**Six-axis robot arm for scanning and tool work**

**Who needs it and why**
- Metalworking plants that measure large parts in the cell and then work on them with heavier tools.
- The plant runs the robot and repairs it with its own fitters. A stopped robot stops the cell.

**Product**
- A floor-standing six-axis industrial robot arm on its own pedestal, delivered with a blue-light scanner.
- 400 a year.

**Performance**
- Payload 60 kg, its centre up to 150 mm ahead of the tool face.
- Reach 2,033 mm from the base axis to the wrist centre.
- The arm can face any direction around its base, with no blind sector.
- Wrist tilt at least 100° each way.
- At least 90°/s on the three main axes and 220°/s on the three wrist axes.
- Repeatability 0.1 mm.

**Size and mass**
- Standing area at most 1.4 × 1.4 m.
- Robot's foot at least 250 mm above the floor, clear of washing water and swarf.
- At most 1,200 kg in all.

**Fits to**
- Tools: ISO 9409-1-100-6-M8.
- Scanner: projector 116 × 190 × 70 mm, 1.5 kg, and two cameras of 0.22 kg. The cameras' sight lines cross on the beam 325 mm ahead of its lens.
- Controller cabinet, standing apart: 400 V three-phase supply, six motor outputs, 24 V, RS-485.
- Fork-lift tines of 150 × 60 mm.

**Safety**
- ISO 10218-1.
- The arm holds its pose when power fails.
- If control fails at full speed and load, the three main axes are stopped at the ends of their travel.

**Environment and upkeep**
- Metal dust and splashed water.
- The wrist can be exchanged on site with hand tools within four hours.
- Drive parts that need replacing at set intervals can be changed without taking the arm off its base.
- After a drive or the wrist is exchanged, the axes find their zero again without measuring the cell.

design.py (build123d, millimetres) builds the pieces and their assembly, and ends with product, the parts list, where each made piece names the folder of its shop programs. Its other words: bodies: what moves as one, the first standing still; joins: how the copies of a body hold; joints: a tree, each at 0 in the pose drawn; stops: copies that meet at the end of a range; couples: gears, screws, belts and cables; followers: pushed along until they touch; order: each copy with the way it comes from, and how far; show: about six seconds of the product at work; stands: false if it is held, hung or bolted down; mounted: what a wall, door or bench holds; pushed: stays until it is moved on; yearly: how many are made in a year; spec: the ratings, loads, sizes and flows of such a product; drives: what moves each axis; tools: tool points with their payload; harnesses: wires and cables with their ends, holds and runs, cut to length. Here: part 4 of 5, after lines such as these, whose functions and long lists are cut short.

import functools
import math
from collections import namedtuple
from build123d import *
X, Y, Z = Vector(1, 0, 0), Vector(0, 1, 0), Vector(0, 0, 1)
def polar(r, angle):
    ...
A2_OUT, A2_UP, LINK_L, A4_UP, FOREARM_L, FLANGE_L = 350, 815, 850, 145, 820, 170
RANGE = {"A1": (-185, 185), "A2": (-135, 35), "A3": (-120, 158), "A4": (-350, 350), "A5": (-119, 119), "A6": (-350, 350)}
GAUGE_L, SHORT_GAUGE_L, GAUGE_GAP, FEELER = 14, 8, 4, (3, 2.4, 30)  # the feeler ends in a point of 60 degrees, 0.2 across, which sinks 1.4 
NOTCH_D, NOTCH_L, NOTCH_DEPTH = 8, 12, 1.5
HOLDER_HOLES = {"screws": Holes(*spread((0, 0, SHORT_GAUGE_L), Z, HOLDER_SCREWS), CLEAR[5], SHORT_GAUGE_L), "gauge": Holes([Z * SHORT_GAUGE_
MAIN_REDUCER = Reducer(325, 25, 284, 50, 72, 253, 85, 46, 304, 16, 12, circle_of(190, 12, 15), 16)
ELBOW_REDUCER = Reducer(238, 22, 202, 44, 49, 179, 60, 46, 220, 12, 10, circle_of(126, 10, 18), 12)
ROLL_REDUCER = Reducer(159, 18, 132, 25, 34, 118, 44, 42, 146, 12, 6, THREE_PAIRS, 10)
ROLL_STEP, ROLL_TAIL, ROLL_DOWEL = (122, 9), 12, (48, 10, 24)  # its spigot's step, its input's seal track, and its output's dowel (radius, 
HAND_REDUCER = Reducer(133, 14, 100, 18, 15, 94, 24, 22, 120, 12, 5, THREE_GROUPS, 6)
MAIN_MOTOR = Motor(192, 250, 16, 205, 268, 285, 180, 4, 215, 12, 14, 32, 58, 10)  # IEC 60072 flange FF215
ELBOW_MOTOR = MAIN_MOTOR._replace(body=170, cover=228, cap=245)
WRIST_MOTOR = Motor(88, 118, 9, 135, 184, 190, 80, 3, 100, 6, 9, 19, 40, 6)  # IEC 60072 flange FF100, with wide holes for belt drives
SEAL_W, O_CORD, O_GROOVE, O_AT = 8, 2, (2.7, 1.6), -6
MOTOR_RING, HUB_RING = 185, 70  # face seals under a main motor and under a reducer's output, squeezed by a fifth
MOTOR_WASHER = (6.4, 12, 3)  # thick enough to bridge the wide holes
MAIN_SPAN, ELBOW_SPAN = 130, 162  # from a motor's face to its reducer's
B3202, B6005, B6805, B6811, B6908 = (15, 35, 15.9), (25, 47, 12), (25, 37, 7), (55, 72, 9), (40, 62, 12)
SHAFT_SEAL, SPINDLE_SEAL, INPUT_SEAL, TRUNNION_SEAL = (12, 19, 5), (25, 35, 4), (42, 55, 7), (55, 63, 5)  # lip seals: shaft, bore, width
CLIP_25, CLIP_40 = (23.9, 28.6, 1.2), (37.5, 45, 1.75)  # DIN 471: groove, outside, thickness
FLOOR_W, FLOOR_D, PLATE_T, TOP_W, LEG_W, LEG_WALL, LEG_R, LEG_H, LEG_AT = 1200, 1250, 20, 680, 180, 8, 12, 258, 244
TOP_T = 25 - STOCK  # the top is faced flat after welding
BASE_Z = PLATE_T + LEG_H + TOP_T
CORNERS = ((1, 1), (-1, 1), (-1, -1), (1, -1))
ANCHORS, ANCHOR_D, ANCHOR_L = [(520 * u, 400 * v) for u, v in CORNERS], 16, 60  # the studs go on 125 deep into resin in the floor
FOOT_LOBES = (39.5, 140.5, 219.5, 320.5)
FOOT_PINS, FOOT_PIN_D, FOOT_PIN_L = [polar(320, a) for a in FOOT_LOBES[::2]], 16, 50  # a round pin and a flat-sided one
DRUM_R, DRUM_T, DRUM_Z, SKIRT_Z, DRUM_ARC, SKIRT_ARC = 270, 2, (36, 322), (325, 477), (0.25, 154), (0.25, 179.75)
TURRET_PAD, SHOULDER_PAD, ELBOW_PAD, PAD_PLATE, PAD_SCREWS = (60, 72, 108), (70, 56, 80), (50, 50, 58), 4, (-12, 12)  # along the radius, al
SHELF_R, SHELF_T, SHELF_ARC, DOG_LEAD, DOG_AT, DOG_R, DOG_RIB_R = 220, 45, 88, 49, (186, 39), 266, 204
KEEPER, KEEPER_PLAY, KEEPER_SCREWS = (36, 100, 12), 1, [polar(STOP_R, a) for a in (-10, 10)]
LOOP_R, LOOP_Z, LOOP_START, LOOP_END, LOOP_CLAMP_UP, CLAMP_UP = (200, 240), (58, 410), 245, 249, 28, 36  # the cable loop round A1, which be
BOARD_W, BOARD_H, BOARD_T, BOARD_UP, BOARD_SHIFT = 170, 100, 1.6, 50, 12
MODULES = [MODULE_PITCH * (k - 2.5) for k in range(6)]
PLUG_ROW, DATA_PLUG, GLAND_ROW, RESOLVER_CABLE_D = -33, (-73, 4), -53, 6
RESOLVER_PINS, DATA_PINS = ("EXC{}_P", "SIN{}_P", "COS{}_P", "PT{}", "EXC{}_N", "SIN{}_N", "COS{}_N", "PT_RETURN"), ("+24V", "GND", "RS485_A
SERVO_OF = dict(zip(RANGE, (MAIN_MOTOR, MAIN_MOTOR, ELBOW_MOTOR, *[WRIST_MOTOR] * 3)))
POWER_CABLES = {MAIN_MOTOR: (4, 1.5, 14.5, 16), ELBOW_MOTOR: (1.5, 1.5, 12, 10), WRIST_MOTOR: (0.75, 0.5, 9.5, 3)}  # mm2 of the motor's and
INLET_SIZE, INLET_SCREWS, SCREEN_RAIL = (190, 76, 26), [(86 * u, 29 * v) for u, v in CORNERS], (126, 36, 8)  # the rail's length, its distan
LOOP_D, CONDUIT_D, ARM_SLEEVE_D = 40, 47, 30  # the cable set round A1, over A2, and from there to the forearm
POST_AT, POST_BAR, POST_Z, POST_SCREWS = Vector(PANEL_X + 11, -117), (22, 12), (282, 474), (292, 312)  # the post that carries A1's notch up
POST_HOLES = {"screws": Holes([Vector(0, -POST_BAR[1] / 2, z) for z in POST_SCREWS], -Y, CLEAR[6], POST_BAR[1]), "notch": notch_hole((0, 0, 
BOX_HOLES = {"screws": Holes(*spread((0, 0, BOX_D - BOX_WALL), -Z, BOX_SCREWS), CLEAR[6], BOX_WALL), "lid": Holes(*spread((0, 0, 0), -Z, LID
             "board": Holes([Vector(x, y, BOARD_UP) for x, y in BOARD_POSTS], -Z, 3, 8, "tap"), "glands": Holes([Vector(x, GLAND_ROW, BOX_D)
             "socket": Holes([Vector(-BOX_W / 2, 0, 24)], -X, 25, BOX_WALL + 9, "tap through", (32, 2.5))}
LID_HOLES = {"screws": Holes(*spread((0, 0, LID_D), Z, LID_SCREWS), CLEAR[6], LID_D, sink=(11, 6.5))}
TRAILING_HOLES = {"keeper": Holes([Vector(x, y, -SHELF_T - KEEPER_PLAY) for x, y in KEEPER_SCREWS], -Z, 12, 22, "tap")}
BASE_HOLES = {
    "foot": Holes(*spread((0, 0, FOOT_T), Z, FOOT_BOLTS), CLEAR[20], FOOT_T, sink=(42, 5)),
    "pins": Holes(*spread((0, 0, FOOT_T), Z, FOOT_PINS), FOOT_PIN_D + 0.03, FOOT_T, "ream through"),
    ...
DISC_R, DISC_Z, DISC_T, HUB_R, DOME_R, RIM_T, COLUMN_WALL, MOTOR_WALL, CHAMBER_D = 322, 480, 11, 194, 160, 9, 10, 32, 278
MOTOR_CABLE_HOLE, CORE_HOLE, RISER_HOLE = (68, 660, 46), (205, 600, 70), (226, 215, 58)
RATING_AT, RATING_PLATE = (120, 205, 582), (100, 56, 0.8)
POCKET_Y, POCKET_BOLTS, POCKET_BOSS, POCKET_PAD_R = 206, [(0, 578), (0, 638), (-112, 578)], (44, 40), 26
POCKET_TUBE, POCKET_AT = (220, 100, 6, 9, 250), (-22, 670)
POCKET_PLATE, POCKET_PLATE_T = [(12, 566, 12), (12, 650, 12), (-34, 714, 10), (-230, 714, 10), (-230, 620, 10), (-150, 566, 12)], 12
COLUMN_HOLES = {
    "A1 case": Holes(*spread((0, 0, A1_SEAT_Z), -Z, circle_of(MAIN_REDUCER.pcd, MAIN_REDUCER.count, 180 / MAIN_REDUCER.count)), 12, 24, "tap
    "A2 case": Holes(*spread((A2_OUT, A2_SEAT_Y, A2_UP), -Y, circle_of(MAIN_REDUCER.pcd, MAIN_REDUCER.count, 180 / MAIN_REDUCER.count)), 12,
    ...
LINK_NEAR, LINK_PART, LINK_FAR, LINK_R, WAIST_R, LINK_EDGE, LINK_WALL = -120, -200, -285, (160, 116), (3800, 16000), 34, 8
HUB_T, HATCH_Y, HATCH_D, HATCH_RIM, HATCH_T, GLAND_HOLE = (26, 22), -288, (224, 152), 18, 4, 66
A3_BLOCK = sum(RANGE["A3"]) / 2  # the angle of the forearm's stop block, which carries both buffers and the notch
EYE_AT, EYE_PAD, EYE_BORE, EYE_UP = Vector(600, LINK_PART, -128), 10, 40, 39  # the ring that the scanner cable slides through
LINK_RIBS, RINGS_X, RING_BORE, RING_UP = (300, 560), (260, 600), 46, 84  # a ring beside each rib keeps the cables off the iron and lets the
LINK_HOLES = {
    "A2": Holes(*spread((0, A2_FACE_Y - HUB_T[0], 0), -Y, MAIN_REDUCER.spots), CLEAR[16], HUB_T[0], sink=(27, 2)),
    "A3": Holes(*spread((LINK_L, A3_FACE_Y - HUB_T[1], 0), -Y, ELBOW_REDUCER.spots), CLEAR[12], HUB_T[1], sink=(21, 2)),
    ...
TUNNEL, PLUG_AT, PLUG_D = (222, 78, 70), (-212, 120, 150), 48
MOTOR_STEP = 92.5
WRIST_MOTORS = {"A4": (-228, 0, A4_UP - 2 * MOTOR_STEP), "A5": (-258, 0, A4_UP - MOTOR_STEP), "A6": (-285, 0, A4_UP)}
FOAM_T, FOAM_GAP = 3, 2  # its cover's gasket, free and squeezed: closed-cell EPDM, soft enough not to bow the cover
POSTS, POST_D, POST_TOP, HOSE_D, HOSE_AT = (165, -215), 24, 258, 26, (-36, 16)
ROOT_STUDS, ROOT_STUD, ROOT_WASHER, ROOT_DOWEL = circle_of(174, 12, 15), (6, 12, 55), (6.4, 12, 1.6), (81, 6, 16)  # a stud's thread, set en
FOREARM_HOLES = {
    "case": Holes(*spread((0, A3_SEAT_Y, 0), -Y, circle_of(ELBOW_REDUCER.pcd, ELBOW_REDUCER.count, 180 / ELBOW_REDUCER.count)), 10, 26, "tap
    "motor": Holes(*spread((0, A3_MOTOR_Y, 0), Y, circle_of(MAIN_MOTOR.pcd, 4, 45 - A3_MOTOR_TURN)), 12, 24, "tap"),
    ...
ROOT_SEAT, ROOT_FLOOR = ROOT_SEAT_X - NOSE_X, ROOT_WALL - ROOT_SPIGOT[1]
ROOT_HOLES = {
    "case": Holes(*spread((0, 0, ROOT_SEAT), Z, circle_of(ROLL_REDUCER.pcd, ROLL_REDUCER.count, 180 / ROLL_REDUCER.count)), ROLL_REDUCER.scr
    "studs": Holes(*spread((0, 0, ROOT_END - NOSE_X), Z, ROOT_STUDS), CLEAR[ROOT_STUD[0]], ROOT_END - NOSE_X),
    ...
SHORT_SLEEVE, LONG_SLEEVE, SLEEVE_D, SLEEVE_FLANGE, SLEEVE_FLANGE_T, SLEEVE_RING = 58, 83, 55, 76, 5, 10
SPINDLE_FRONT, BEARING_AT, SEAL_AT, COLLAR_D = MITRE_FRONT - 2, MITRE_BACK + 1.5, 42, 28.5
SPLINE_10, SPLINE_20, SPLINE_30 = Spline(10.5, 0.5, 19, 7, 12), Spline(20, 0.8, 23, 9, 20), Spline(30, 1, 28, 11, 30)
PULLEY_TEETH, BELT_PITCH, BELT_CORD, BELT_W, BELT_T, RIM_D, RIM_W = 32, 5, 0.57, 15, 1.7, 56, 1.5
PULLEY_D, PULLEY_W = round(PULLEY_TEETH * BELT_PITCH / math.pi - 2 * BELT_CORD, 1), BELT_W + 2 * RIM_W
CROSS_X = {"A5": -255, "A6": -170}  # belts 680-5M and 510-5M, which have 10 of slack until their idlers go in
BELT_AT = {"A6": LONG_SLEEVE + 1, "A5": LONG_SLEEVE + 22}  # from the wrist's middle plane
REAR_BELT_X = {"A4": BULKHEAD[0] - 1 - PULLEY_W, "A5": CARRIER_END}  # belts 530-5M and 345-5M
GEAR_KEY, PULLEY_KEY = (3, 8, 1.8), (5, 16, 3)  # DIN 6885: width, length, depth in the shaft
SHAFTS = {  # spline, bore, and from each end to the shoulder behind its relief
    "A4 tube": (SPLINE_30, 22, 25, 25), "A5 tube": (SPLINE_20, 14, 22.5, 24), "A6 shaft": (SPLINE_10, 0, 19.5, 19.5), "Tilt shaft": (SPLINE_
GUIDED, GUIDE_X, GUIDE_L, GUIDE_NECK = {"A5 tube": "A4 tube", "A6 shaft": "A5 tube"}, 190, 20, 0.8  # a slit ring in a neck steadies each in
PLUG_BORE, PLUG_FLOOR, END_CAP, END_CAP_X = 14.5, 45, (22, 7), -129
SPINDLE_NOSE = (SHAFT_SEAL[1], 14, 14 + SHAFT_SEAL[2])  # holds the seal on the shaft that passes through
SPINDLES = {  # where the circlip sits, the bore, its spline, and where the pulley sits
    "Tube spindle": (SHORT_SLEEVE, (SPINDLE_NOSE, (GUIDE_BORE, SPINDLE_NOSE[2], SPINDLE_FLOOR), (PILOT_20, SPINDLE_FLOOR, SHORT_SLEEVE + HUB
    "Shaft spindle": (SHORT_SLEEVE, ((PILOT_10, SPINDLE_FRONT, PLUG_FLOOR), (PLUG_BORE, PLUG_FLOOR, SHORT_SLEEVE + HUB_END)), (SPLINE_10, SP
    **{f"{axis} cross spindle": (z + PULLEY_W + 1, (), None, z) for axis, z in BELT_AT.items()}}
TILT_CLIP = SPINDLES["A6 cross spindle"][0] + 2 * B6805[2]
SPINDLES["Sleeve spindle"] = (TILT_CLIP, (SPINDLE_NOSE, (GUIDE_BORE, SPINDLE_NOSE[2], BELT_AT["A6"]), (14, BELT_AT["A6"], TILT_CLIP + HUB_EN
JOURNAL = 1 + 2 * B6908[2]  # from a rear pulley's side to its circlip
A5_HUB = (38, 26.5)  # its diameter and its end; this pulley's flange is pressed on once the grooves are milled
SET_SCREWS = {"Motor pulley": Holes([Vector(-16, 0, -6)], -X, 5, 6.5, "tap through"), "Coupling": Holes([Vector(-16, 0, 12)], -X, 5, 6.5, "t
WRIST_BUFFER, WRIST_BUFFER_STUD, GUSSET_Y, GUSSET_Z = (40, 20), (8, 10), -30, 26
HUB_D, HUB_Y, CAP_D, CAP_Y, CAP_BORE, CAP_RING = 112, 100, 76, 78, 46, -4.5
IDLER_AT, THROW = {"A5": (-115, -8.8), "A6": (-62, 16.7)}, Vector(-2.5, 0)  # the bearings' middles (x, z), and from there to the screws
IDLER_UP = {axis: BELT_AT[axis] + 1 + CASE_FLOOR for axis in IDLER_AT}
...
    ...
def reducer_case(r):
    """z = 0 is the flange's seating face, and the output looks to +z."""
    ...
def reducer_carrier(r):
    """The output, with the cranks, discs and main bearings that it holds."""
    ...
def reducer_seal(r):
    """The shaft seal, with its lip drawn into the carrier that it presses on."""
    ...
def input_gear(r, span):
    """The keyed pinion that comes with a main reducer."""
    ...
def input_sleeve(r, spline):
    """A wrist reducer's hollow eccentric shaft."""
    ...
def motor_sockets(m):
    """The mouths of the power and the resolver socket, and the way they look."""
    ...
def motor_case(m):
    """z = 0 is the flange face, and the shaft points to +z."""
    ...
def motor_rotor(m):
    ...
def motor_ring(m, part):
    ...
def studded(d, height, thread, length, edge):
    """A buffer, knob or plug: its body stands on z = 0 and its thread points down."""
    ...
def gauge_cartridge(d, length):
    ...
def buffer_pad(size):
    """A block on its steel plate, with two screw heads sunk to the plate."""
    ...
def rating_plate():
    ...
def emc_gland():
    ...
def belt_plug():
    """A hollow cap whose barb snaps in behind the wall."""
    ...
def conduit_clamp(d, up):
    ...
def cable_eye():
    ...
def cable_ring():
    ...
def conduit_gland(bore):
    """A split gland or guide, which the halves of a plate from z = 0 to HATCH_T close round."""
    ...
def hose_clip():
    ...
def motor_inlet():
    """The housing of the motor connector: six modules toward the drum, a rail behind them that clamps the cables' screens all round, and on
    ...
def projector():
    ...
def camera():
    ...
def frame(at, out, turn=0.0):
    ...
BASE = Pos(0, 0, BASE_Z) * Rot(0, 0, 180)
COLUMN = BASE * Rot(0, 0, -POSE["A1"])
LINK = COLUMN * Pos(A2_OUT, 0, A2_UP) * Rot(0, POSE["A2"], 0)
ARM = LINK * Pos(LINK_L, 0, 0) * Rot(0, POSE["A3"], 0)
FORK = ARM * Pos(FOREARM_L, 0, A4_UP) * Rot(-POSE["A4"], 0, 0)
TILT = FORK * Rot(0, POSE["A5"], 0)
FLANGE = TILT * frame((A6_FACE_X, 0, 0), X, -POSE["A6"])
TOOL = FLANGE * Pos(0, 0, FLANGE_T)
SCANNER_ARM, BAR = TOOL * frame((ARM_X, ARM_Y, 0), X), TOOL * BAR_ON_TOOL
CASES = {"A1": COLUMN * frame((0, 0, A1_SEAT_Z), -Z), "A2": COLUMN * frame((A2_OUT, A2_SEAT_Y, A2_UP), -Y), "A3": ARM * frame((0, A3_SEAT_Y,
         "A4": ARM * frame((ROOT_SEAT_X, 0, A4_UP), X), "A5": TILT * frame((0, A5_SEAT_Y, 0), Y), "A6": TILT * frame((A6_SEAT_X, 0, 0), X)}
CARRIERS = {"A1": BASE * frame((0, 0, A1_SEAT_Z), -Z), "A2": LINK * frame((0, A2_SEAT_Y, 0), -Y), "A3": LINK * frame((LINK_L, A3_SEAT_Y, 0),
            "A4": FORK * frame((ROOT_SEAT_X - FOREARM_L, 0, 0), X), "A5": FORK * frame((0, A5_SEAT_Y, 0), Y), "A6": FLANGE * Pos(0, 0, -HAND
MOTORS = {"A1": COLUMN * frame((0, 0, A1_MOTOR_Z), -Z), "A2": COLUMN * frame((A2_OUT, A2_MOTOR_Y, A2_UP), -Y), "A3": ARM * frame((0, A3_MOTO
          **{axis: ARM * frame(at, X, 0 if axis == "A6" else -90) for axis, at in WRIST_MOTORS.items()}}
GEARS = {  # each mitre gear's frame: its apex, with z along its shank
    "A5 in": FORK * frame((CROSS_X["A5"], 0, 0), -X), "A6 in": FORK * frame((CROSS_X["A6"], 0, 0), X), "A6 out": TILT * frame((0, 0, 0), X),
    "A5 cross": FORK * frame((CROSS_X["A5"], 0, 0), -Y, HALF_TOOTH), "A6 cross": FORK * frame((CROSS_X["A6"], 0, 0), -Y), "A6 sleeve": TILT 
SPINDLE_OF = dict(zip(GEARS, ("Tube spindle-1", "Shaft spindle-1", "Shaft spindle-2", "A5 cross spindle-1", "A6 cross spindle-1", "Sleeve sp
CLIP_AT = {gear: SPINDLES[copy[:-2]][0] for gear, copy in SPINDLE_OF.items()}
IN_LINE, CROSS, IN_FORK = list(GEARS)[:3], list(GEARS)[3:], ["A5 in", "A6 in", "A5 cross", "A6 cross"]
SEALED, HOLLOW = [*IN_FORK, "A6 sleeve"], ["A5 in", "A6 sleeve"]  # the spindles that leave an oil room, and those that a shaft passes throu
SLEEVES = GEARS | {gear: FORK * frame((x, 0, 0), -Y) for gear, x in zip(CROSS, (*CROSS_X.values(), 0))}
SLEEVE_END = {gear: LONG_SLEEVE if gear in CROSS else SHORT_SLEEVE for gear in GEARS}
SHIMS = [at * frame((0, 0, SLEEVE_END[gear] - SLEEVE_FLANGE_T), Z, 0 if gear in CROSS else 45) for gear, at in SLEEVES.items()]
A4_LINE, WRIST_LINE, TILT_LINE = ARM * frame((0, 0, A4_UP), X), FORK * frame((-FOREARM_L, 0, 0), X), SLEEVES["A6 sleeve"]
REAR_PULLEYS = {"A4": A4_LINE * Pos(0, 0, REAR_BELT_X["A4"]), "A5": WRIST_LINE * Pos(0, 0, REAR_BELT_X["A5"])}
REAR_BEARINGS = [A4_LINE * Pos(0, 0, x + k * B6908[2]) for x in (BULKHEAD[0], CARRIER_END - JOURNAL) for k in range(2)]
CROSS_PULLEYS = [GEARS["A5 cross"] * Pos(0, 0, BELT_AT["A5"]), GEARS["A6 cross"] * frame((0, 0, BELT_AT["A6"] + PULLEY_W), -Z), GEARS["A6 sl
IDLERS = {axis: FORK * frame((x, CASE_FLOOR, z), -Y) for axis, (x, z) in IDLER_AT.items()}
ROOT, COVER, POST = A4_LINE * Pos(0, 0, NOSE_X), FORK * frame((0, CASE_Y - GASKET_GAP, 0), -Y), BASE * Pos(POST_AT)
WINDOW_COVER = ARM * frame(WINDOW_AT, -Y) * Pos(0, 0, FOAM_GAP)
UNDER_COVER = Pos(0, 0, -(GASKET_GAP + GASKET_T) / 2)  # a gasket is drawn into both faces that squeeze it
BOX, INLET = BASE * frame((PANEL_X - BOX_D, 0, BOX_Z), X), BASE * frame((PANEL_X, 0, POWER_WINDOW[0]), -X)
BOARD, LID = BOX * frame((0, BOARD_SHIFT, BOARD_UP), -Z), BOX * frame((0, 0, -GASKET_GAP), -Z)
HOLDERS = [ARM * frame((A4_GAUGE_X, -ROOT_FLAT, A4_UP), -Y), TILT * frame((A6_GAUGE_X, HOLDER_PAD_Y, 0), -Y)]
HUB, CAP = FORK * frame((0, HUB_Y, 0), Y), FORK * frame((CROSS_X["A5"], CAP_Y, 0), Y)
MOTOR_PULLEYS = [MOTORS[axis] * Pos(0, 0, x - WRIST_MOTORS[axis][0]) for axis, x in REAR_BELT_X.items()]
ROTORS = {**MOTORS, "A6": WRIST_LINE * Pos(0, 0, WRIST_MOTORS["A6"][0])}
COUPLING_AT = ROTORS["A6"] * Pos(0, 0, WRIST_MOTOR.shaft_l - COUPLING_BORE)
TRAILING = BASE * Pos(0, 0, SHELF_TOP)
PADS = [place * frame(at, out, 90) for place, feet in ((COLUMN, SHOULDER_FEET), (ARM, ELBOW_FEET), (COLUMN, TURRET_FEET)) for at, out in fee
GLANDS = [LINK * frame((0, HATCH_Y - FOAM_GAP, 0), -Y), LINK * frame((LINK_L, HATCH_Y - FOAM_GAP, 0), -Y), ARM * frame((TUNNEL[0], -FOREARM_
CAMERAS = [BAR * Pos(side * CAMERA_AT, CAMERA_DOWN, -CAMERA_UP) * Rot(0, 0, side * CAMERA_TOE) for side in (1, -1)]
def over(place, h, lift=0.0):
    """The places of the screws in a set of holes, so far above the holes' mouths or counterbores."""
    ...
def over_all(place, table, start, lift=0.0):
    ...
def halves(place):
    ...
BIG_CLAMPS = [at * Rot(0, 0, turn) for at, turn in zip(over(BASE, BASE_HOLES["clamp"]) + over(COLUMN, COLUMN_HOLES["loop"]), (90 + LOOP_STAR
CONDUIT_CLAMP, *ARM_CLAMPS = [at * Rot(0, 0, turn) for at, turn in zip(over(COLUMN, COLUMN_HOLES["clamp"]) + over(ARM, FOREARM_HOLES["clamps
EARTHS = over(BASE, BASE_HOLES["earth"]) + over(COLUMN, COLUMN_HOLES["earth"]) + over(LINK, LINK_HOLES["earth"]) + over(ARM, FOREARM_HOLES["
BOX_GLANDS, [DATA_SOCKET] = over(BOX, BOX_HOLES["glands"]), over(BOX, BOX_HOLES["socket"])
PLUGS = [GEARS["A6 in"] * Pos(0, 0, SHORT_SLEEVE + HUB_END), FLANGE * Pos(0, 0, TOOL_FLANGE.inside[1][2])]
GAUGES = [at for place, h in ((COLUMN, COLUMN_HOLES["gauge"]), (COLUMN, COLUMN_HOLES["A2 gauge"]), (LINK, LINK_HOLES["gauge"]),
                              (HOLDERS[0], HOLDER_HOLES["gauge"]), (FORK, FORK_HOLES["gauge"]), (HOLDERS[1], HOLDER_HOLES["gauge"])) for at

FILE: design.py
NOTCHES = [at * Rot(0, 0, turn) for place, table, turn in ((POST, POST_HOLES, X.get_angle(-POST_AT)), (LINK, LINK_HOLES, 0), (ARM, FOREARM_HOLES, A3_BLOCK), (FORK, FORK_HOLES, 0), (TILT, TILT_HOLES, 0), (FLANGE, FLANGE_HOLES, 90))
           for at in over(place, table["notch"], NOTCH_L - table["notch"].depth)]  # each groove lies across its axis's travel
MOTOR_WASHERS = [at for axis in WRIST_MOTORS for at in over(ARM, FOREARM_HOLES[axis], WRIST_MOTOR.flange_t)]
CABLE_RINGS = [LINK * frame((x, LINK_FAR + LINK_WALL, 0), Y) for x in RINGS_X]
CABLE_EYE = LINK * frame(EYE_AT, -Z, -70)
HOSE_CLIPS = over(ARM, FOREARM_HOLES["posts"]) + over(LINK, LINK_HOLES["clips"])
SCREWS = {  # name: standard, size, length, places. Socket caps are grade 12.9; every screw and stud but the earth screws goes in with thread locker
    "Foot bolt": ("ISO4017", 20, 50, over(BASE, BASE_HOLES["foot"], 3)),
    "Main carrier screw": ("ISO4762", 16, 50, over(BASE, BASE_HOLES["carrier"]) + over(LINK, LINK_HOLES["A2"])),
    "Main case screw": ("ISO4762", 12, 45, [at for axis in ("A1", "A2") for at in over(COLUMN, COLUMN_HOLES[f"{axis} case"], MAIN_REDUCER.flange_t)]),
    "Main motor screw": ("ISO4762", 12, 35, [at for place, h in ((COLUMN, COLUMN_HOLES["A1 motor"]), (COLUMN, COLUMN_HOLES["A2 motor"]), (ARM, FOREARM_HOLES["motor"])) for at in over(place, h, MAIN_MOTOR.flange_t)]),
    "Elbow case screw": ("ISO4762", 10, 45, over(ARM, FOREARM_HOLES["case"], ELBOW_REDUCER.flange_t)),
    "Elbow carrier screw": ("ISO4762", 12, 40, over(LINK, LINK_HOLES["A3"])),
    "Drum screw": ("ISO7380", 6, 10, over_all(BASE, BASE_HOLES, "drum", DRUM_T) + over_all(COLUMN, COLUMN_HOLES, "skirt", DRUM_T)),
    "Hatch screw": ("ISO7380", 6, 12, over(LINK, LINK_HOLES["lower hatch"], FOAM_GAP + HATCH_T) + over(LINK, LINK_HOLES["upper hatch"], FOAM_GAP + HATCH_T) + over(ARM, FOREARM_HOLES["tunnel"], HATCH_T)),
    "Window screw": ("ISO7380", 6, 16, over(ARM, FOREARM_HOLES["window"], FOAM_GAP + HATCH_T)),
    "Box screw": ("ISO4762", 6, 16, over(BOX, BOX_HOLES["screws"])),
    "Lid screw": ("ISO4762", 6, 25, over(LID, LID_HOLES["screws"])),
    "Post screw": ("ISO4762", 6, 25, over(POST, POST_HOLES["screws"])),
    "Holder screw": ("ISO4762", 5, 14, [at for place in HOLDERS for at in over(place, HOLDER_HOLES["screws"])]),
    "Board screw": ("ISO4762", 3, 8, over(BOX, BOX_HOLES["board"], BOARD_T)),
    "Inlet screw": ("ISO4762", 5, 16, over(BASE, BASE_HOLES["inlet"], 6)),
    "Earth screw": ("ISO4762", 8, 12, [at * Pos(0, 0, 1.8) for at in EARTHS]),
    "Blanking screw": ("ISO4026", 10, 8, over(LINK, LINK_HOLES["blank"]) + over(ARM, FOREARM_HOLES["drain"], -4) + over_all(ROOT, ROOT_HOLES, "plug", -0.5) + over(FORK, FORK_HOLES["oil"], -1)),  # set in thread sealant
    "Pocket bolt": ("ISO4017", 16, 30, over_all(COLUMN, COLUMN_HOLES, "pocket", POCKET_PLATE_T)),
    "Tie plug": ("ISO4026", 8, 8, over(ARM, FOREARM_HOLES["tie rods"], -0.5) + over(ARM, FOREARM_HOLES["far clamps"], -0.5)),
    "Buffer screw": ("ISO4762", 6, 12, over_all(COLUMN, COLUMN_HOLES, "buffer", PAD_PLATE) + over_all(ARM, FOREARM_HOLES, "buffer", PAD_PLATE) + over_all(COLUMN, COLUMN_HOLES, "dog", PAD_PLATE)),
    "Keeper screw": ("ISO4762", 12, 30, over(TRAILING, TRAILING_HOLES["keeper"], KEEPER[2])),
    "Clip screw": ("ISO4762", 8, 10, [at * Pos(0, 0, 2) for at in HOSE_CLIPS]),
    "Ring screw": ("ISO7380", 8, 20, over(LINK, LINK_HOLES["rings"])),
    "Wrist motor screw": ("ISO4762", 6, 25, [at * Pos(0, 0, MOTOR_WASHER[2]) for at in MOTOR_WASHERS]),
    "Set screw": ("ISO4026", 5, 5, [at for place, piece in zip((*MOTOR_PULLEYS, COUPLING_AT), ("Motor pulley", "Motor pulley", "Coupling")) for at in over(place, SET_SCREWS[piece], 5 - SET_SCREWS[piece].depth)]),
    "Roll case screw": ("ISO4762", 6, 30, over(ROOT, ROOT_HOLES["case"], ROLL_REDUCER.flange_t)),
    "Fork screw": ("ISO4762", 10, 40, over(FORK, FORK_HOLES["carrier"], 2)),  # 25 kN each, 125 MPa under the washers: they hold 1080 N m without the dowel
    "Sleeve screw": ("ISO4762", 4, 12, [at for gear, place in SLEEVES.items() for at in over(place, sleeve_holes(SLEEVE_END[gear])["screws"])]),
    "A5 idler screw": ("ISO4762", 6, 55, over(IDLERS["A5"], ECCENTRIC_HOLES["A5"]["screw"])),
    "A6 idler screw": ("ISO7380", 6, 30, over(IDLERS["A6"], ECCENTRIC_HOLES["A6"]["screw"])),
    "Cover screw": ("ISO4762", 4, 25, over(COVER, COVER_HOLES["screws"])),
    "Hub screw": ("ISO4762", 6, 35, over(HUB, TILT_HUB_HOLES["screws"])),

    "Cap screw": ("ISO4762", 4, 10, over(CAP, GEAR_CAP_HOLES["screws"])),
    "Hand case screw": ("ISO4762", 5, 25, [at for axis in ("A5", "A6") for at in over(TILT, TILT_HOLES[f"{axis} case"], HAND_REDUCER.flange_t)]),
    "Flange screw": ("ISO4762", 6, 30, over(FLANGE, FLANGE_HOLES["outer"]) + over(FLANGE, FLANGE_HOLES["inner"])),
    "Adapter screw": ("ISO4762", 8, 16, over(TOOL, ADAPTER_HOLES["flange"])),
    "Block screw": ("ISO4762", 6, 60, over(TOOL, BLOCK_HOLES["adapter"])),
    "Arm screw": ("ISO4762", 8, 20, over(SCANNER_ARM, ARM_HOLES["block"])),
    "Bar screw": ("ISO4762", 6, 20, over(BAR, BAR_HOLES["screws"])),
    "Camera screw": ("ISO4762", 6, 35, over(BAR, BAR_HOLES["cameras"])),
}
BEARINGS = {  # name: size, places
    "Gear bearing": (B6805, [at * Pos(0, 0, BEARING_AT) for at in SLEEVES.values()] + [SLEEVES[gear] * Pos(0, 0, SHORT_SLEEVE - B6805[2]) for gear in IN_LINE] + [TILT_LINE * Pos(0, 0, TILT_CLIP - k * B6805[2]) for k in (2, 1)]),
    "Spindle bearing": (B6005, [SLEEVES[gear] * Pos(0, 0, LONG_SLEEVE - B6005[2]) for gear in CROSS]), "Pulley bearing": (B6908, REAR_BEARINGS),
    "Idler bearing": (B3202, [at * Pos(0, 0, IDLER_UP[axis]) for axis, at in IDLERS.items()]), "Trunnion bearing": (B6811, [TILT_LINE * Pos(0, 0, -TILT_FAR - 10)])}
MAIN, HAND, WRIST = ("A1", "A2"), ("A5", "A6"), ("A4", "A5", "A6")
DIRECT = {"A1": MAIN_REDUCER, "A2": MAIN_REDUCER, "A3": ELBOW_REDUCER}  # their motors close their oil rooms; the wrist's three are the root, the fork and the tilt housing


def copies(piece, places):
    return [place * piece for place in places]


def on_axes(piece, table, axes, z=0):
    return [table[axis] * Pos(0, 0, z) * piece for axis in axes]


def keys(size, gears):
    return copies(parallel_key(size), [GEARS[gear] * Location(key_seats(SPINDLE_OF[gear][:-2])[size]) for gear in gears])


def screws(name):
    return copies(screw(*SCREWS[name][:3]), SCREWS[name][3])


def rings(name, outer):
    return copies(bearing(BEARINGS[name][0], outer), BEARINGS[name][1])


if __name__ == "__main__":
    assembly = Compound(children=[
        Location() * make_floor_plate(),  # Floor plate-1
        *copies(make_pedestal_leg(), [Pos(LEG_AT * u, LEG_AT * v, PLATE_T) for u, v in CORNERS]),  # Pedestal leg
        BASE * Pos(0, 0, -TOP_T) * make_pedestal_top(),  # Pedestal top-1
        *copies(plain_ring(0, ANCHOR_D, -ANCHOR_L, 0), [Pos(x, y, ANCHOR_L) for x, y in ANCHORS]),  # Anchor stud
        *copies(plain_ring(17, 30, 0, 3), [Pos(x, y, PLATE_T) for x, y in ANCHORS]),  # Anchor washer
        *copies(hex_nut(ANCHOR_D, 24, 14.8), [Pos(x, y, PLATE_T + 3) for x, y in ANCHORS]),  # Anchor nut
        BASE * Pos(*FOOT_PINS[0], -TOP_T) * plain_ring(0, FOOT_PIN_D, 0, FOOT_PIN_L),  # Foot pin-1
        BASE * frame((*FOOT_PINS[1], -TOP_T), Z, FOOT_LOBES[0]) * flat_sided_pin(),  # Flat-sided pin-1
        *copies(plain_ring(21, 37, 0, 3), over(BASE, BASE_HOLES["foot"])),  # Foot washer
        BASE * make_base_frame(),  # Base frame-1
        *copies(plain_ring(8.4, 15, 0, 0.8), EARTHS),  # Earth lock washer
        BASE * make_drum_left(),  # Drum left-1
        BASE * make_drum_right(),  # Drum right-1
        BOX * make_junction_box(),  # Junction box-1
        LID * UNDER_COVER * make_box_gasket(),  # Box gasket-1
        LID * make_box_lid(),  # Box lid-1
        *copies(emc_gland(), BOX_GLANDS),  # EMC gland
        BOARD * make_resolver_board(),  # Resolver board-1
        DATA_SOCKET * studded(30, 20, 25, 8, 2),  # Data socket-1
        INLET * motor_inlet(),  # Motor inlet-1
        TRAILING * make_trailing_stop(),  # Trailing stop-1
        TRAILING * Pos(0, 0, -SHELF_T - KEEPER_PLAY - KEEPER[2]) * make_stop_keeper(),  # Stop keeper-1
        COLUMN * make_rotating_column(),  # Rotating column-1
        COLUMN * frame(RATING_AT, Y) * rating_plate(),  # Rating plate-1
        *copies(make_skirt(), [COLUMN, COLUMN * Rot(0, 0, 180)]),  # Skirt
        *copies(make_pocket_plate(), [COLUMN * frame((0, y, 0), -Y) for y in (POCKET_Y + POCKET_PLATE_T, -POCKET_Y)]),  # Pocket plate
        *copies(make_fork_pocket(), [COLUMN * frame((POCKET_AT[0], side * (POCKET_Y + POCKET_PLATE_T + POCKET_TUBE[0] / 2), POCKET_AT[1]), -X) for side in (1, -1)]),  # Fork pocket
        *copies(buffer_pad(TURRET_PAD), PADS[4:]),  # Turret buffer
        *copies(buffer_pad(SHOULDER_PAD), PADS[:2]),  # Shoulder buffer
        *copies(buffer_pad(ELBOW_PAD), PADS[2:4]),  # Elbow buffer
        *copies(gauge_cartridge(16, GAUGE_L), GAUGES[:3]),  # Gauge cartridge
        *copies(gauge_cartridge(12, SHORT_GAUGE_L), GAUGES[3:]),  # Wrist gauge cartridge
        *copies(make_notch_pin(), NOTCHES),  # Notch pin
        POST * make_notch_post(),  # Notch post-1
        *copies(make_gauge_holder(), HOLDERS),  # Gauge holder
        *copies(studded(15, 4, 10, 10, 1), over(COLUMN, COLUMN_HOLES["oil"]) + over(COLUMN, COLUMN_HOLES["A2 oil"]) + over(TILT, TILT_HOLES["plug"])),  # Oil plug
        *copies(studded(22, 5, 16, 14, 1), over(BASE, BASE_HOLES["drain"]) + over(LINK, LINK_HOLES["oil"])),  # Drain plug
        *copies(conduit_clamp(LOOP_D, LOOP_CLAMP_UP), BIG_CLAMPS),  # Loop clamp
        CONDUIT_CLAMP * conduit_clamp(CONDUIT_D, CLAMP_UP),  # Conduit clamp-1
        *copies(conduit_clamp(ARM_SLEEVE_D, LOOP_CLAMP_UP), ARM_CLAMPS),  # Arm clamp
        GLANDS[0] * conduit_gland(CONDUIT_D),  # Conduit gland-1
        GLANDS[2] * conduit_gland(ARM_SLEEVE_D),  # Elbow gland-1
        GLANDS[1] * conduit_gland(RING_BORE),  # Conduit guide-1
        COLUMN * Pos(*polar(*RISER_HOLE[:2]), DISC_Z) * plain_ring(RISER_HOLE[2] - 7, RISER_HOLE[2] + 1.2, 0, 18),  # Cable bush-1
        LINK * make_link_arm(),  # Link arm-1
        *copies(make_lower_hatch(), halves(GLANDS[0])),  # Lower hatch
        *copies(make_upper_hatch(), halves(GLANDS[1])),  # Upper hatch
        GLANDS[0] * Pos(0, 0, -(FOAM_GAP + FOAM_T) / 2) * make_lower_hatch_gasket(),  # Lower hatch gasket-1
        GLANDS[1] * Pos(0, 0, -(FOAM_GAP + FOAM_T) / 2) * make_upper_hatch_gasket(),  # Upper hatch gasket-1
        *copies(make_tunnel_plate(), halves(GLANDS[2])),  # Tunnel plate
        ARM * make_forearm(),  # Forearm-1
        ARM * frame(PLUG_AT, Y) * belt_plug(),  # Belt plug-1
        WINDOW_COVER * Pos(0, 0, -(FOAM_GAP + FOAM_T) / 2) * make_window_gasket(),  # Window gasket-1
        WINDOW_COVER * make_window_cover(),  # Window cover-1
        *copies(hose_clip(), HOSE_CLIPS),  # Hose clip
        CABLE_EYE * cable_eye(),  # Cable eye-1
        *copies(cable_ring(), CABLE_RINGS),  # Cable ring
        *copies(make_motor_pulley(), MOTOR_PULLEYS),  # Motor pulley
        *copies(plain_ring(*MOTOR_WASHER[:2], 0, MOTOR_WASHER[2]), MOTOR_WASHERS),  # Motor washer
        COUPLING_AT * make_coupling(),  # Coupling-1
        MOTORS["A6"] * make_bearing_carrier(),  # Bearing carrier-1
        REAR_PULLEYS["A4"] * make_a4_pulley(),  # A4 pulley-1
        REAR_PULLEYS["A5"] * make_a5_pulley(),  # A5 pulley-1
        REAR_PULLEYS["A5"] * plain_ring(A5_HUB[0] - 0.08, RIM_D, PULLEY_W - RIM_W, PULLEY_W),  # Pulley flange-1
        *copies(circlip(CLIP_40), [REAR_PULLEYS["A4"] * Pos(0, 0, PULLEY_W + JOURNAL), REAR_PULLEYS["A5"] * frame((0, 0, -JOURNAL), -Z)]),  # Pulley circlip
        A4_LINE * frame((0, 0, REAR_BELT_X["A4"]), Z, 90) * belt(2 * MOTOR_STEP),  # A4 belt-1
        A4_LINE * frame((0, 0, REAR_BELT_X["A5"]), Z, 90) * belt(MOTOR_STEP),  # A5 belt-1
        A4_LINE * make_a4_tube(),  # A4 tube-1
        WRIST_LINE * make_a5_tube(),  # A5 tube-1
        WRIST_LINE * make_a6_shaft(),  # A6 shaft-1
        WRIST_LINE * Pos(0, 0, GUIDE_X) * guide_ring("A5 tube"),  # Outer guide ring-1
        WRIST_LINE * Pos(0, 0, GUIDE_X) * guide_ring("A6 shaft"),  # Inner guide ring-1
        ROOT * make_wrist_root(),  # Wrist root-1
        *copies(plain_ring(0, ROOT_STUD[0], -ROOT_STUD[1], ROOT_STUD[2]), over(ARM, FOREARM_HOLES["nose"])),  # Root stud
        *copies(plain_ring(*ROOT_WASHER[:2], 0, ROOT_WASHER[2]), over(ROOT, ROOT_HOLES["studs"])),  # Root washer
        *copies(hex_nut(ROOT_STUD[0], 10, 5.2), over(ROOT, ROOT_HOLES["studs"], ROOT_WASHER[2])),  # Root nut
        *copies(plain_ring(0, ROOT_DOWEL[1], 0, ROOT_DOWEL[2]), over(ARM, FOREARM_HOLES["dowel"], -ROOT_DOWEL[2] / 2)),  # Root dowel
        *copies(lip_seal(INPUT_SEAL), [ROOT * frame((0, 0, ROOT_FLOOR), -Z), CARRIERS["A4"] * Pos(0, 0, ROLL_REDUCER.front - INPUT_SEAL[2])]),  # Input seal
        FORK * make_wrist_fork(),  # Wrist fork-1
        *copies(plain_ring(0, ROLL_DOWEL[1], 0, ROLL_DOWEL[2]), over(FORK, FORK_HOLES["dowel"], -ROLL_DOWEL[2] / 2)),  # Fork dowel
        *copies(plain_ring(10.5, 20, 0, 2), over(FORK, FORK_HOLES["carrier"])),  # Fork washer
        *copies(plain_ring(0, END_CAP[0] + 0.3, -END_CAP[1], 0), over(FORK, FORK_HOLES["access"], END_CAP_X - FRONT_SLEEVE_X)),  # End cap
        *copies(studded(*WRIST_BUFFER, *WRIST_BUFFER_STUD, 3), over_all(FORK, FORK_HOLES, "buffer")),  # Wrist buffer
        *copies(studded(PLUG_BORE + 2, 1, PLUG_BORE + 1.7, 8, 0.5), PLUGS),  # Access plug
        COVER * UNDER_COVER * make_cover_gasket(),  # Cover gasket-1
        COVER * make_belt_cover(),  # Belt cover-1
        *copies(plain_ring(0, 4, 0, 12), over(FORK, FORK_HOLES["pins"], -7)),  # Cover pin
        CAP * make_gear_cap(),  # Gear cap-1
        CAP * Pos(0, 0, CAP_RING) * o_ring(GEAR_CAP.grooves[0][0]),  # Cap O-ring-1
        HUB * make_tilt_hub(),  # Tilt hub-1
        *on_axes(make_short_sleeve(), SLEEVES, IN_LINE),  # Short sleeve
        *on_axes(make_long_sleeve(), SLEEVES, CROSS),  # Long sleeve
        *copies(make_sleeve_shim(), SHIMS),  # Sleeve shim
        *copies(o_ring(SLEEVE_D - 2 * O_GROOVE[1]), [SLEEVES[gear] * Pos(0, 0, SLEEVE_END[gear] - SLEEVE_RING) for gear in IN_FORK]),  # Sleeve O-ring
        *on_axes(lip_seal(SPINDLE_SEAL), SLEEVES, SEALED, SEAL_AT),  # Spindle seal
        *on_axes(lip_seal(SHAFT_SEAL), GEARS, HOLLOW, SPINDLE_NOSE[1]),  # Shaft seal
        TILT * frame(TRUNNION_SEAL_SEAT.at, -Y) * lip_seal(TRUNNION_SEAL),  # Trunnion seal-1
        *on_axes(mitre_gear(-1), GEARS, IN_LINE),  # Left mitre gear
        *on_axes(mitre_gear(1), GEARS, CROSS),  # Right mitre gear
        GEARS["A5 in"] * make_tube_spindle(),  # Tube spindle-1
        *on_axes(make_shaft_spindle(), GEARS, ("A6 in", "A6 out")),  # Shaft spindle
        GEARS["A5 cross"] * make_a5_cross_spindle(),  # A5 cross spindle-1
        GEARS["A6 cross"] * make_a6_cross_spindle(),  # A6 cross spindle-1
        GEARS["A6 sleeve"] * make_sleeve_spindle(),  # Sleeve spindle-1
        *copies(circlip(CLIP_25), [at * Pos(0, 0, CLIP_AT[gear]) for gear, at in GEARS.items()]),  # Circlip
        *keys(GEAR_KEY, GEARS),  # Gear key
        *keys(PULLEY_KEY, CROSS),  # Pulley key
        GEARS["A5 cross"] * Pos(0, 0, LONG_SLEEVE) * make_pulley_spacer(),  # Pulley spacer-1
        *copies(make_cross_pulley(), CROSS_PULLEYS),  # Cross pulley
        TILT_LINE * Pos(0, 0, BELT_AT["A5"]) * make_tilt_pulley(),  # Tilt pulley-1
        TILT_LINE * make_tilt_shaft(),  # Tilt shaft-1
        TILT_LINE * Pos(0, 0, BELT_AT["A5"]) * belt(-CROSS_X["A5"], IDLER_AT["A5"]),  # A5 wrist belt-1
        TILT_LINE * Pos(0, 0, BELT_AT["A6"]) * belt(-CROSS_X["A6"], IDLER_AT["A6"]),  # A6 wrist belt-1
        IDLERS["A5"] * make_a5_eccentric(),  # A5 eccentric-1
        IDLERS["A6"] * make_a6_eccentric(),  # A6 eccentric-1
        TILT * make_tilt_housing(),  # Tilt housing-1
        CASES["A6"] * make_flange_shaft(),  # Flange shaft-1
        FLANGE * make_tool_flange(),  # Tool flange-1
        *copies(plain_ring(0, 8, 0, 20), over(FLANGE, FLANGE_HOLES["pin"], -9)),  # Flange pin
        TOOL * make_tool_adapter(),  # Tool adapter-1
        TOOL * make_tool_block(),  # Tool block-1
        SCANNER_ARM * make_scanner_arm(),  # Scanner arm-1
        BAR * make_crossbar(),  # Crossbar-1
        TOOL * projector(),  # Projector-1
        *copies(make_camera_spacer(), CAMERAS),  # Camera spacer
        *copies(camera(), CAMERAS),  # Camera
        *copies(studded(32, 18, 8, 30, 4), over(SCANNER_ARM, ARM_HOLES["knobs"])),  # Knob
        *on_axes(reducer_case(MAIN_REDUCER), CASES, MAIN),  # Main reducer case
        *on_axes(reducer_seal(MAIN_REDUCER), CASES, MAIN),  # Main reducer seal
        *on_axes(reducer_carrier(MAIN_REDUCER), CARRIERS, MAIN),  # Main reducer carrier
        *on_axes(input_gear(MAIN_REDUCER, MAIN_SPAN), MOTORS, MAIN, MAIN_SPAN),  # Main reducer input
        *on_axes(o_ring(groove_d(MAIN_REDUCER)), CASES, MAIN, O_AT),  # Main O-ring
        *on_axes(reducer_case(ELBOW_REDUCER), CASES, ["A3"]),  # Elbow reducer case
        *on_axes(reducer_seal(ELBOW_REDUCER), CASES, ["A3"]),  # Elbow reducer seal
        *on_axes(reducer_carrier(ELBOW_REDUCER), CARRIERS, ["A3"]),  # Elbow reducer carrier
        *on_axes(input_gear(ELBOW_REDUCER, ELBOW_SPAN), MOTORS, ["A3"], ELBOW_SPAN),  # Elbow reducer input
        *on_axes(o_ring(groove_d(ELBOW_REDUCER)), CASES, ["A3"], O_AT),  # Elbow O-ring
        *on_axes(reducer_case(ROLL_REDUCER), CASES, ["A4"]),  # Roll reducer case
        *on_axes(reducer_seal(ROLL_REDUCER), CASES, ["A4"]),  # Roll reducer seal
        *on_axes(reducer_carrier(ROLL_REDUCER), CARRIERS, ["A4"]),  # Roll reducer carrier
        *on_axes(input_sleeve(ROLL_REDUCER, SPLINE_30), CASES, ["A4"]),  # Roll reducer input
        *on_axes(o_ring(groove_d(ROLL_REDUCER)), CASES, ["A4"], O_AT),  # Roll O-ring
        *on_axes(reducer_case(HAND_REDUCER), CASES, HAND),  # Hand reducer case
        *on_axes(reducer_seal(HAND_REDUCER), CASES, HAND),  # Hand reducer seal
        *on_axes(reducer_carrier(HAND_REDUCER), CARRIERS, HAND),  # Hand reducer carrier
        *copies(input_sleeve(HAND_REDUCER, SPLINE_10), [CARRIERS["A5"], CASES["A6"]]),  # Hand reducer input
        *on_axes(o_ring(groove_d(HAND_REDUCER)), CASES, HAND, O_AT),  # Hand O-ring
        *on_axes(o_ring(MOTOR_RING), MOTORS, DIRECT, O_GROOVE[1] / 2),  # Motor O-ring
        *copies(o_ring(HUB_RING), [CARRIERS[axis] * Pos(0, 0, r.out + O_GROOVE[1] / 2) for axis, r in DIRECT.items()]),  # Hub O-ring
        *on_axes(motor_case(MAIN_MOTOR), MOTORS, MAIN),  # Main motor case
        *on_axes(motor_ring(MAIN_MOTOR, "stator"), MOTORS, MAIN),  # Main motor stator
        *on_axes(motor_ring(MAIN_MOTOR, "brake"), MOTORS, MAIN),  # Main motor brake
        *on_axes(motor_ring(MAIN_MOTOR, "resolver"), MOTORS, MAIN),  # Main motor resolver
        *on_axes(motor_rotor(MAIN_MOTOR), ROTORS, MAIN),  # Main motor rotor
        *on_axes(motor_case(ELBOW_MOTOR), MOTORS, ["A3"]),  # Elbow motor case
        *on_axes(motor_ring(ELBOW_MOTOR, "stator"), MOTORS, ["A3"]),  # Elbow motor stator
        *on_axes(motor_ring(ELBOW_MOTOR, "brake"), MOTORS, ["A3"]),  # Elbow motor brake
        *on_axes(motor_ring(ELBOW_MOTOR, "resolver"), MOTORS, ["A3"]),  # Elbow motor resolver
        *on_axes(motor_rotor(ELBOW_MOTOR), ROTORS, ["A3"]),  # Elbow motor rotor
        *on_axes(motor_case(WRIST_MOTOR), MOTORS, WRIST),  # Wrist motor case
        *on_axes(motor_ring(WRIST_MOTOR, "stator"), MOTORS, WRIST),  # Wrist motor stator
        *on_axes(motor_ring(WRIST_MOTOR, "brake"), MOTORS, WRIST),  # Wrist motor brake
        *on_axes(motor_ring(WRIST_MOTOR, "resolver"), MOTORS, WRIST),  # Wrist motor resolver
        *on_axes(motor_rotor(WRIST_MOTOR), ROTORS, WRIST),  # Wrist motor rotor
        *rings("Gear bearing", False),  # Gear bearing inner
        *rings("Gear bearing", True),  # Gear bearing outer
        *rings("Spindle bearing", False),  # Spindle bearing inner
        *rings("Spindle bearing", True),  # Spindle bearing outer
        *rings("Pulley bearing", False),  # Pulley bearing inner
        *rings("Pulley bearing", True),  # Pulley bearing outer
        *rings("Idler bearing", False),  # Idler bearing inner
        *rings("Idler bearing", True),  # Idler bearing outer
        *rings("Trunnion bearing", False),  # Trunnion bearing inner
        *rings("Trunnion bearing", True),  # Trunnion bearing outer
        *screws("Foot bolt"),  # Foot bolt
        *screws("Main carrier screw"),  # Main carrier screw
        *screws("Main case screw"),  # Main case screw
        *screws("Main motor screw"),  # Main motor screw
        *screws("Elbow case screw"),  # Elbow case screw
        *screws("Elbow carrier screw"),  # Elbow carrier screw
        *screws("Drum screw"),  # Drum screw
        *screws("Hatch screw"),  # Hatch screw
        *screws("Window screw"),  # Window screw
        *screws("Box screw"),  # Box screw
        *screws("Board screw"),  # Board screw
        *screws("Inlet screw"),  # Inlet screw
        *screws("Earth screw"),  # Earth screw
        *screws("Blanking screw"),  # Blanking screw
        *screws("Pocket bolt"),  # Pocket bolt
        *screws("Tie plug"),  # Tie plug
        *screws("Lid screw"),  # Lid screw
        *screws("Post screw"),  # Post screw
        *screws("Holder screw"),  # Holder screw
        *screws("Buffer screw"),  # Buffer screw
        *screws("Keeper screw"),  # Keeper screw
        *screws("Clip screw"),  # Clip screw
        *screws("Ring screw"),  # Ring screw
        *screws("Wrist motor screw"),  # Wrist motor screw
        *screws("Set screw"),  # Set screw
        *screws("Roll case screw"),  # Roll case screw
        *screws("Fork screw"),  # Fork screw

        *screws("Sleeve screw"),  # Sleeve screw
        *screws("A5 idler screw"),  # A5 idler screw
        *screws("A6 idler screw"),  # A6 idler screw
        *screws("Cover screw"),  # Cover screw
        *screws("Hub screw"),  # Hub screw
        *screws("Cap screw"),  # Cap screw
        *screws("Hand case screw"),  # Hand case screw
        *screws("Flange screw"),  # Flange screw
        *screws("Adapter screw"),  # Adapter screw
        *screws("Block screw"),  # Block screw
        *screws("Arm screw"),  # Arm screw
        *screws("Bar screw"),  # Bar screw
        *screws("Camera screw"),  # Camera screw
    ])


# ======== Wiring
def point(place, *at):
    return [round(v, 4) for v in (place * Pos(Vector(*at))).position]


def way(place, along):
    return [round(v, 8) for v in (place * Pos(Vector(along).normalized())).position - place.position]


def led(place, *spots):
    return [point(place, *spot) for spot in spots]


def end(on, by, place, at, out, **ways):
    return {"on": on, "by": by, "at": point(place, *at), "out": way(place, out), **{word: way(place, along) for word, along in ways.items()}}


def open_end(place, at, out, **more):
    return {"by": "open", "at": point(place, *at), "out": way(place, out), **more}


def hold(place, at, along, **by):
    return {**by, "at": point(place, *at), "along": way(place, along)}


EARTH_TERMINAL, FLOOR = 68, Location()
PROJECTOR_ON = TOOL * frame((BAR_X, ARM_Y, PROJECTOR_Z), X)
DRIVE_ENDS, DRIVE_CABLES, SCREEN_CLAMPS = {}, [], {}
for k, (axis, servo) in enumerate(SERVO_OF.items(), 1):
    (power_mouth, resolver_mouth), looks = motor_sockets(servo)
    small, case = servo is WRIST_MOTOR, {MAIN_MOTOR: f"Main motor case-{k}", ELBOW_MOTOR: "Elbow motor case-1", WRIST_MOTOR: f"Wrist motor case-{k - 3}"}[servo]
    mm2, brake_mm2, across, amps = POWER_CABLES[servo]
    DRIVE_ENDS |= {
        f"inlet {axis}": end("Motor inlet-1", "screw", INLET, (MODULES[k - 1], 0, 0), -Z, row=Y) | {"amps": 40, "mm2": 6},
        f"board {axis}": {"board": "Resolver board-1", "ref": f"J{k}", "keyed": "numbered sleeve", "fitted_in_place": True},
        f"motor {axis}": end(case, "M17 6" if small else "M23 6", MOTORS[axis], power_mouth, looks) | {"keyed": "numbered sleeve"},
        f"resolver {axis}": end(case, "M17 8" if small else "M23 12", MOTORS[axis], resolver_mouth, looks) | {"keyed": "numbered sleeve"}}
    SCREEN_CLAMPS |= {f"rail {axis}": hold(INLET, (MODULES[k - 1], 0, -SCREEN_RAIL[1]), Z, by="Motor inlet-1"), f"box {axis}": hold(BOX_GLANDS[k - 1], (0, 0, 7), Z, by=f"EMC gland-{k}")}
    phases = [[f"{phase}{k}", pin, pin, colour, amps] for phase, pin, colour in zip("UVW", "126", ("black", "brown", "grey"))]
    brake = [[f"BRAKE{k}{pole}", pin, pin, f"{colour} {brake_mm2} mm2", 1] for pole, pin, colour in zip("+-", "45", ("red", "blue"))]
    signals = [[name.format(k), str(pin), str(pin), colour, 0.05] for pin, (name, colour) in enumerate(zip(RESOLVER_PINS, ("white", "green", "grey", "blue", "brown", "yellow", "pink", "red")), 1)]
    DRIVE_CABLES += [
        {"kind": f"4x{mm2} + 2x{brake_mm2} screened robot cable", "d": across, "from": f"inlet {axis}", "to": f"motor {axis}", "cores": [*phases, ["PE", "3", "3", "green-yellow", 0], *brake]},
        {"kind": "8x0.14 screened robot cable, twisted pairs", "d": RESOLVER_CABLE_D, "from": f"board {axis}", "to": f"resolver {axis}", "cores": signals}]
EARTH_LUGS = {"column earth in": (-1, 0, 0.3), "column earth out": (-1, -0.6, 0.3), "link earth in": (1, 0, 0.5), "link earth out": (1, 0, 0.5), "arm earth": (-1, 0, 0.4)}  # one wire a lug, one lug a screw
DRIVE_ENDS |= {"inlet earth": end("Motor inlet-1", "screw", INLET, (-EARTH_TERMINAL, 0, 0), -Z),
               **{name: end(f"Earth screw-{k}", "ring M8", EARTHS[k - 1], (0, 0, 0.8), out, row=Z) for k, (name, out) in enumerate(EARTH_LUGS.items(), 2)}}

CABLE_SET = {  # one piece from the base to the motors, which goes in with its plugs through the open hatches
    "name": "Cable set", "after": "Box screw-4", "ends": DRIVE_ENDS,
    "holds": {
        **SCREEN_CLAMPS, "power": hold(BASE, (*polar(196, 226), 72), (*polar(1, 306), -0.3)), "signals": hold(BASE, (*polar(190, 214), 150), (*polar(1, 290), -1)),
        **{f"loop {k}": hold(at, (0, 0, LOOP_CLAMP_UP), X, by=f"Loop clamp-{k}") for k, at in enumerate(BIG_CLAMPS, 1)},
        "riser": hold(COLUMN, (*polar(*RISER_HOLE[:2]), DISC_Z + 36), (0.1, 0.1, 1)),
        "clamp 1": hold(CONDUIT_CLAMP, (0, 0, CLAMP_UP), X, by="Conduit clamp-1"), **{f"clamp {k + 1}": hold(at, (0, 0, LOOP_CLAMP_UP), X, by=f"Arm clamp-{k}") for k, at in enumerate(ARM_CLAMPS, 1)},
        "gland 1": hold(GLANDS[0], (0, 0, 8), Z, by="Conduit gland-1"), "gland 2": hold(GLANDS[2], (0, 0, 8), Z, by="Elbow gland-1"),
        "hub": hold(LINK, (170, LINK_FAR + LINK_WALL + RING_UP, 0), X),
        "shoulder": hold(COLUMN, (120, 280, 880), (1, 0.2, 0.9)), "elbow": hold(ARM, (-128, 132, 110), (-1, 0.25, -0.8))},
    "runs": [
        *[[f"inlet {axis}", 34, f"rail {axis}", cut, "power"] for axis, cut in zip(RANGE, (158, 173, 190, 210, 230, 315))], ["power", 69, "loop 1"],
        *[[f"board {axis}", 175, f"box {axis}", cut, "signals"] for axis, cut in zip(RANGE, (145, 160, 175, 190, 210, 230))], ["signals", 155, "loop 1"],
        {"via": ["loop 1", 1370, *led(BASE, *[(*polar(r, a), z) for r, a, z in ((208, 290, 58), (218, 345, 58), (228, 22, 105), (242, 38, 230), (245, 22, 362), (244, 345, 408), (240, 295, 408))]), "loop 2"], "cover": "sleeve"},
        {"via": ["loop 2", 200, *led(COLUMN, *[(*polar(r, a), z) for r, a, z in ((237, 232, 411), (229, 220, 432), (226, 215, 478))]), "riser"], "cover": "sleeve"},
        ["inlet earth", 180, "power"], ["riser", 190, "column earth in"], ["riser", 145, "column earth out"], ["hub", 165, "link earth in"], ["hub", 165, "link earth out"], ["elbow", 85, "arm earth"],
        ["riser", 270, "motor A1"], ["riser", 335, "resolver A1"],
        ["riser", 870, *led(COLUMN, (-185, -70, 630), (-160, 60, 650), (-70, 140, 650), (20, 156, 655), (MOTOR_CABLE_HOLE[0], 198, MOTOR_CABLE_HOLE[1]), (70, 262, 700), (50, 270, 780)), "shoulder"],
        ["shoulder", 160, "motor A2"], ["shoulder", 175, "resolver A2"],
        {"via": ["riser", 333, *led(COLUMN, (-120, -130, 606), (-20, -134, 610)), "clamp 1"], "cover": "conduit 36"},
        {"via": ["clamp 1", 1125, *led(COLUMN, (140, -320, 612), (215, -450, 680), (310, -475, 775), (A2_OUT, -380, A2_UP)), "gland 1"], "cover": "conduit 36"},
        {"via": ["gland 1", 235, *led(LINK, (30, -226, 0)), "hub"], "cover": "sleeve"},
        {"via": ["hub", 1560, *[point(at, 0, 0, RING_UP) for at in CABLE_RINGS], *led(LINK, (720, -190, 0), (805, -222, 0), (856, -310, 0)),
                 *led(ARM, (20, -450, 7), (130, -530, 45), (235, -450, 82), (TUNNEL[0], -250, TUNNEL[1])), "gland 2"], "cover": "sleeve"},
        {"via": ["gland 2", 285, *led(ARM, (232, 20, 73), (208, 98, 85)), "clamp 2", 215, *led(ARM, (56, 118, 152)), "clamp 3", 87, "elbow"], "cover": "sleeve"},
        *[["elbow", cut, *led(ARM, (-200, y, 10)), f"{plug} A3"] for plug, cut, y in (("motor", 260, 190), ("resolver", 290, 230))],
        *[["elbow", cut, *led(ARM, (-205, 96, z)), f"{plug} A4"] for plug, cut, z in (("motor", 275, -10), ("resolver", 255, 5))],
        *[["elbow", cut, *led(ARM, (-215, 100, z)), f"{plug} A5"] for plug, cut, z in (("motor", 250, 38), ("resolver", 240, 54))],
        *[["elbow", cut, *led(ARM, (-220, 135, z), (-300, 120, z + 30), (-305, 80, 190)), f"{plug} A6"] for plug, cut, z in (("motor", 410, 58), ("resolver", 420, 68))]],
    "wires": [["PE", f"{a}.1", f"{b}.1", "4 mm2 green-yellow flex"] for a, b in (("inlet earth", "column earth in"), ("column earth out", "link earth in"), ("link earth out", "arm earth"))],
    "cables": DRIVE_CABLES}
DATA_LEAD = {
    "name": "Data lead", "after": "Data socket-1",
    "ends": {"board": {"board": "Resolver board-1", "ref": "J7"}, "socket": end("Data socket-1", "solder", DATA_SOCKET, (0, 0, -8), -Z)},
    "runs": [{"via": ["board", 80, "socket"], "cover": "twisted"}],
    "wires": [[name, f"board.{pin}", f"socket.{pin}", f"AWG22 {colour}", 0.4] for pin, (name, colour) in enumerate(zip(DATA_PINS, ("red", "blue", "green", "yellow")), 1)]}
EARTH_LEAD = {
    "name": "Earth lead", "after": "Inlet screw-4",
    "ends": {"inlet": end("Motor inlet-1", "screw", INLET, (EARTH_TERMINAL, 0, 0), -Z), "frame": end("Earth screw-1", "ring M8", over(BASE, BASE_HOLES["earth"])[0], (0, 0, 0.8), (*polar(1, 215), 0.3), row=Z)},
    "runs": [["inlet", 172, "frame"]], "wires": [["PE", "inlet.1", "frame.1", "6 mm2 green-yellow"]]}
CABINET_CABLES = [
    {"name": "Motor cable", "ends": {"robot": end("Motor inlet-1", "heavy-duty", INLET, (0, 0, INLET_SIZE[2]), Z), "cabinet": open_end(FLOOR, (760, -60, 14), -X)},
     "runs": [["robot", 625, "cabinet"]], "cables": [{"kind": "screened motor cable", "d": 26, "from": "robot", "to": "cabinet"}]},
    {"name": "Data cable", "ends": {"robot": end("Data socket-1", "M23 6", DATA_SOCKET, (0, 0, 20), Z), "cabinet": open_end(FLOOR, (880, 330, 6), -X)},
     "runs": [["robot", 980, [335, 310, 430], [440, 330, 180], [600, 330, 70], [740, 330, 22], "cabinet"]], "cables": [{"kind": "screened data cable", "d": 10, "from": "robot", "to": "cabinet", "amps": 0.4}]}]
SCANNER_CABLES = [
    {"name": "Scanner cable",
     "ends": {"scanner": end("Projector-1", "M12 8", PROJECTOR_ON, (-PROJECTOR[0] / 2, -76, -16), -X, exit=(0, 1, 0.8)), "computer": open_end(COLUMN, (2100, -130, 6 - BASE_Z), X, body="column")},
     "runs": [["scanner", 5400, *led(COLUMN, (1420, 150, 860), (1300, 60, 800), (1160, 0, 815), (1030, -50, 920), (935, -90, 1080)), *led(CABLE_EYE, *[(x, 0, EYE_UP) for x in (40, -40)]),
               *led(COLUMN, (815, -380, 900), (810, -520, 620), (835, -720, 400), (895, -880, 230), (980, -900, 130), (1115, -760, 100), (1230, -630, 100),
                    (1470, -520, 160), (1700, -500, 220), (2030, -430, 260), (2620, -420, 200), (2750, -370, 150), (2790, -270, 90), (2750, -170, 20), (2620, -130, -70)), "computer"]],
     "cables": [{"kind": "hybrid robot cable", "d": 10, "from": "scanner", "to": "computer", "amps": 1.7}]},
    *[{"name": f"Camera lead {k}", "ends": {"hub": end("Projector-1", "M8 4", PROJECTOR_ON, (side * PROJECTOR[0] / 2, up, -50), X * side), "camera": end(f"Camera-{k}", "M8 4", at, (0, -CAMERA[1] / 2, -CAMERA[2] / 2), -Y)},
       "runs": [["hub", 155, "camera"]], "cables": [{"kind": "USB cable", "d": 4.5, "from": "hub", "to": "camera", "amps": 0.5}]} for k, at, side, up in zip((1, 2), CAMERAS, (1, -1), (-76, -36))]]
AIR_HOSE = {
    "name": "Air hose",  # both ends are unconnected
    "ends": {"arm": open_end(ARM, (POSTS[1] - 30, HOSE_AT[0], POST_TOP + HOSE_AT[1]), X, body="forearm"), "floor": open_end(FLOOR, (-120, 300, PLATE_T + HOSE_D / 2), (-0.3, 1, 0))},
    "holds": {f"clip {k}": hold(at, (0, *HOSE_AT), X, by=f"Hose clip-{k}") for k, at in enumerate(HOSE_CLIPS, 1)},
    "runs": [["arm", 31, "clip 2", 382, "clip 1", 1140, *led(ARM, (270, -90, 240), (320, -230, 130)), *led(LINK, (840, -320, -230), (730, -315, -195), (600, -305, -135)), "clip 3", 284, "clip 4", 2260,
              *led(COLUMN, (440, -320, 700), (420, -420, 480), (400, -700, 220), (320, -850, -60)), [-300, 700, 50], "floor"]],
    "cables": [{"kind": "PU hose 26x19 white", "d": HOSE_D, "from": "arm", "to": "floor"}]}
HARNESSES = [CABLE_SET, DATA_LEAD, EARTH_LEAD, *CABINET_CABLES, *SCANNER_CABLES, AIR_HOSE]


# ======== The product
ORANGE, BLACK = "#e2702a paint", "#1e1e20 paint"
IRON, ALU, BAR_ALU, MILD, S355, C45, ALLOY = "ductile iron", "aluminium A356", "aluminium 6061-T6", "mild steel S235", "structural steel S355", "steel C45", "alloy steel 42CrMo4"
MADE = [
    (MILD, "#4a4849 paint", ["Floor plate", "Pedestal top"]), (MILD, BLACK, ["Pedestal leg", "Fork pocket", "Pocket plate"]), ("steel DC01", BLACK, ["Drum left", "Drum right", "Skirt"]),
    (MILD, ORANGE, ["Lower hatch", "Upper hatch", "Tunnel plate", "Window cover"]), (IRON, ORANGE, ["Base frame", "Rotating column", "Link arm"]),
    (ALU, ORANGE, ["Forearm", "Wrist fork", "Tilt housing", "Belt cover"]), (ALU, "#6f6d68 paint", ["Junction box", "Box lid"]), (BAR_ALU, ORANGE, ["Wrist root", "Tilt hub", "Gauge holder"]),
    (BAR_ALU, "aluminium", ["Gear cap", "Bearing carrier"]), (BAR_ALU, "#202022 anodised", ["Tool adapter", "Tool block", "Scanner arm", "Crossbar", "Camera spacer"]),
    (C45, "blackened steel", ["Notch post", "Notch pin", "A5 eccentric", "A6 eccentric", "Short sleeve", "Pulley spacer", "Coupling", "Motor pulley", "A4 pulley", "A5 pulley", "Cross pulley", "Tilt pulley"]),
    (ALLOY, "blackened steel", ["Tool flange", "Trailing stop"]), (S355, "blackened steel", ["Stop keeper"]), (ALLOY, "steel", [*SHAFTS, *SPINDLES]), (C45, "steel", ["Long sleeve"]),
    ("stainless steel 304", "steel", ["Sleeve shim"]), ("rubber NBR", "black rubber", ["Box gasket", "Cover gasket"]), ("foam", "black rubber", ["Window gasket", "Lower hatch gasket", "Upper hatch gasket"]), ("FR4", "green plastic", ["Resolver board"])]
REDUCERS = {  # size, catalogue name, grams, axes
    "Main": (MAIN_REDUCER, "two-stage cycloidal reducer size 500, 4900 N m, with main bearings and input gear", 57000, MAIN),
    "Elbow": (ELBOW_REDUCER, "two-stage cycloidal reducer size 160, 1600 N m, with main bearings and input gear", 22000, ["A3"]),
    "Roll": (ROLL_REDUCER, "hollow cycloidal reducer size 42, 412 N m, with output bearing", 6300, ["A4"]),
    "Hand": (HAND_REDUCER, "flat cycloidal reducer size 25, 245 N m, with output bearing", 3000, HAND)}
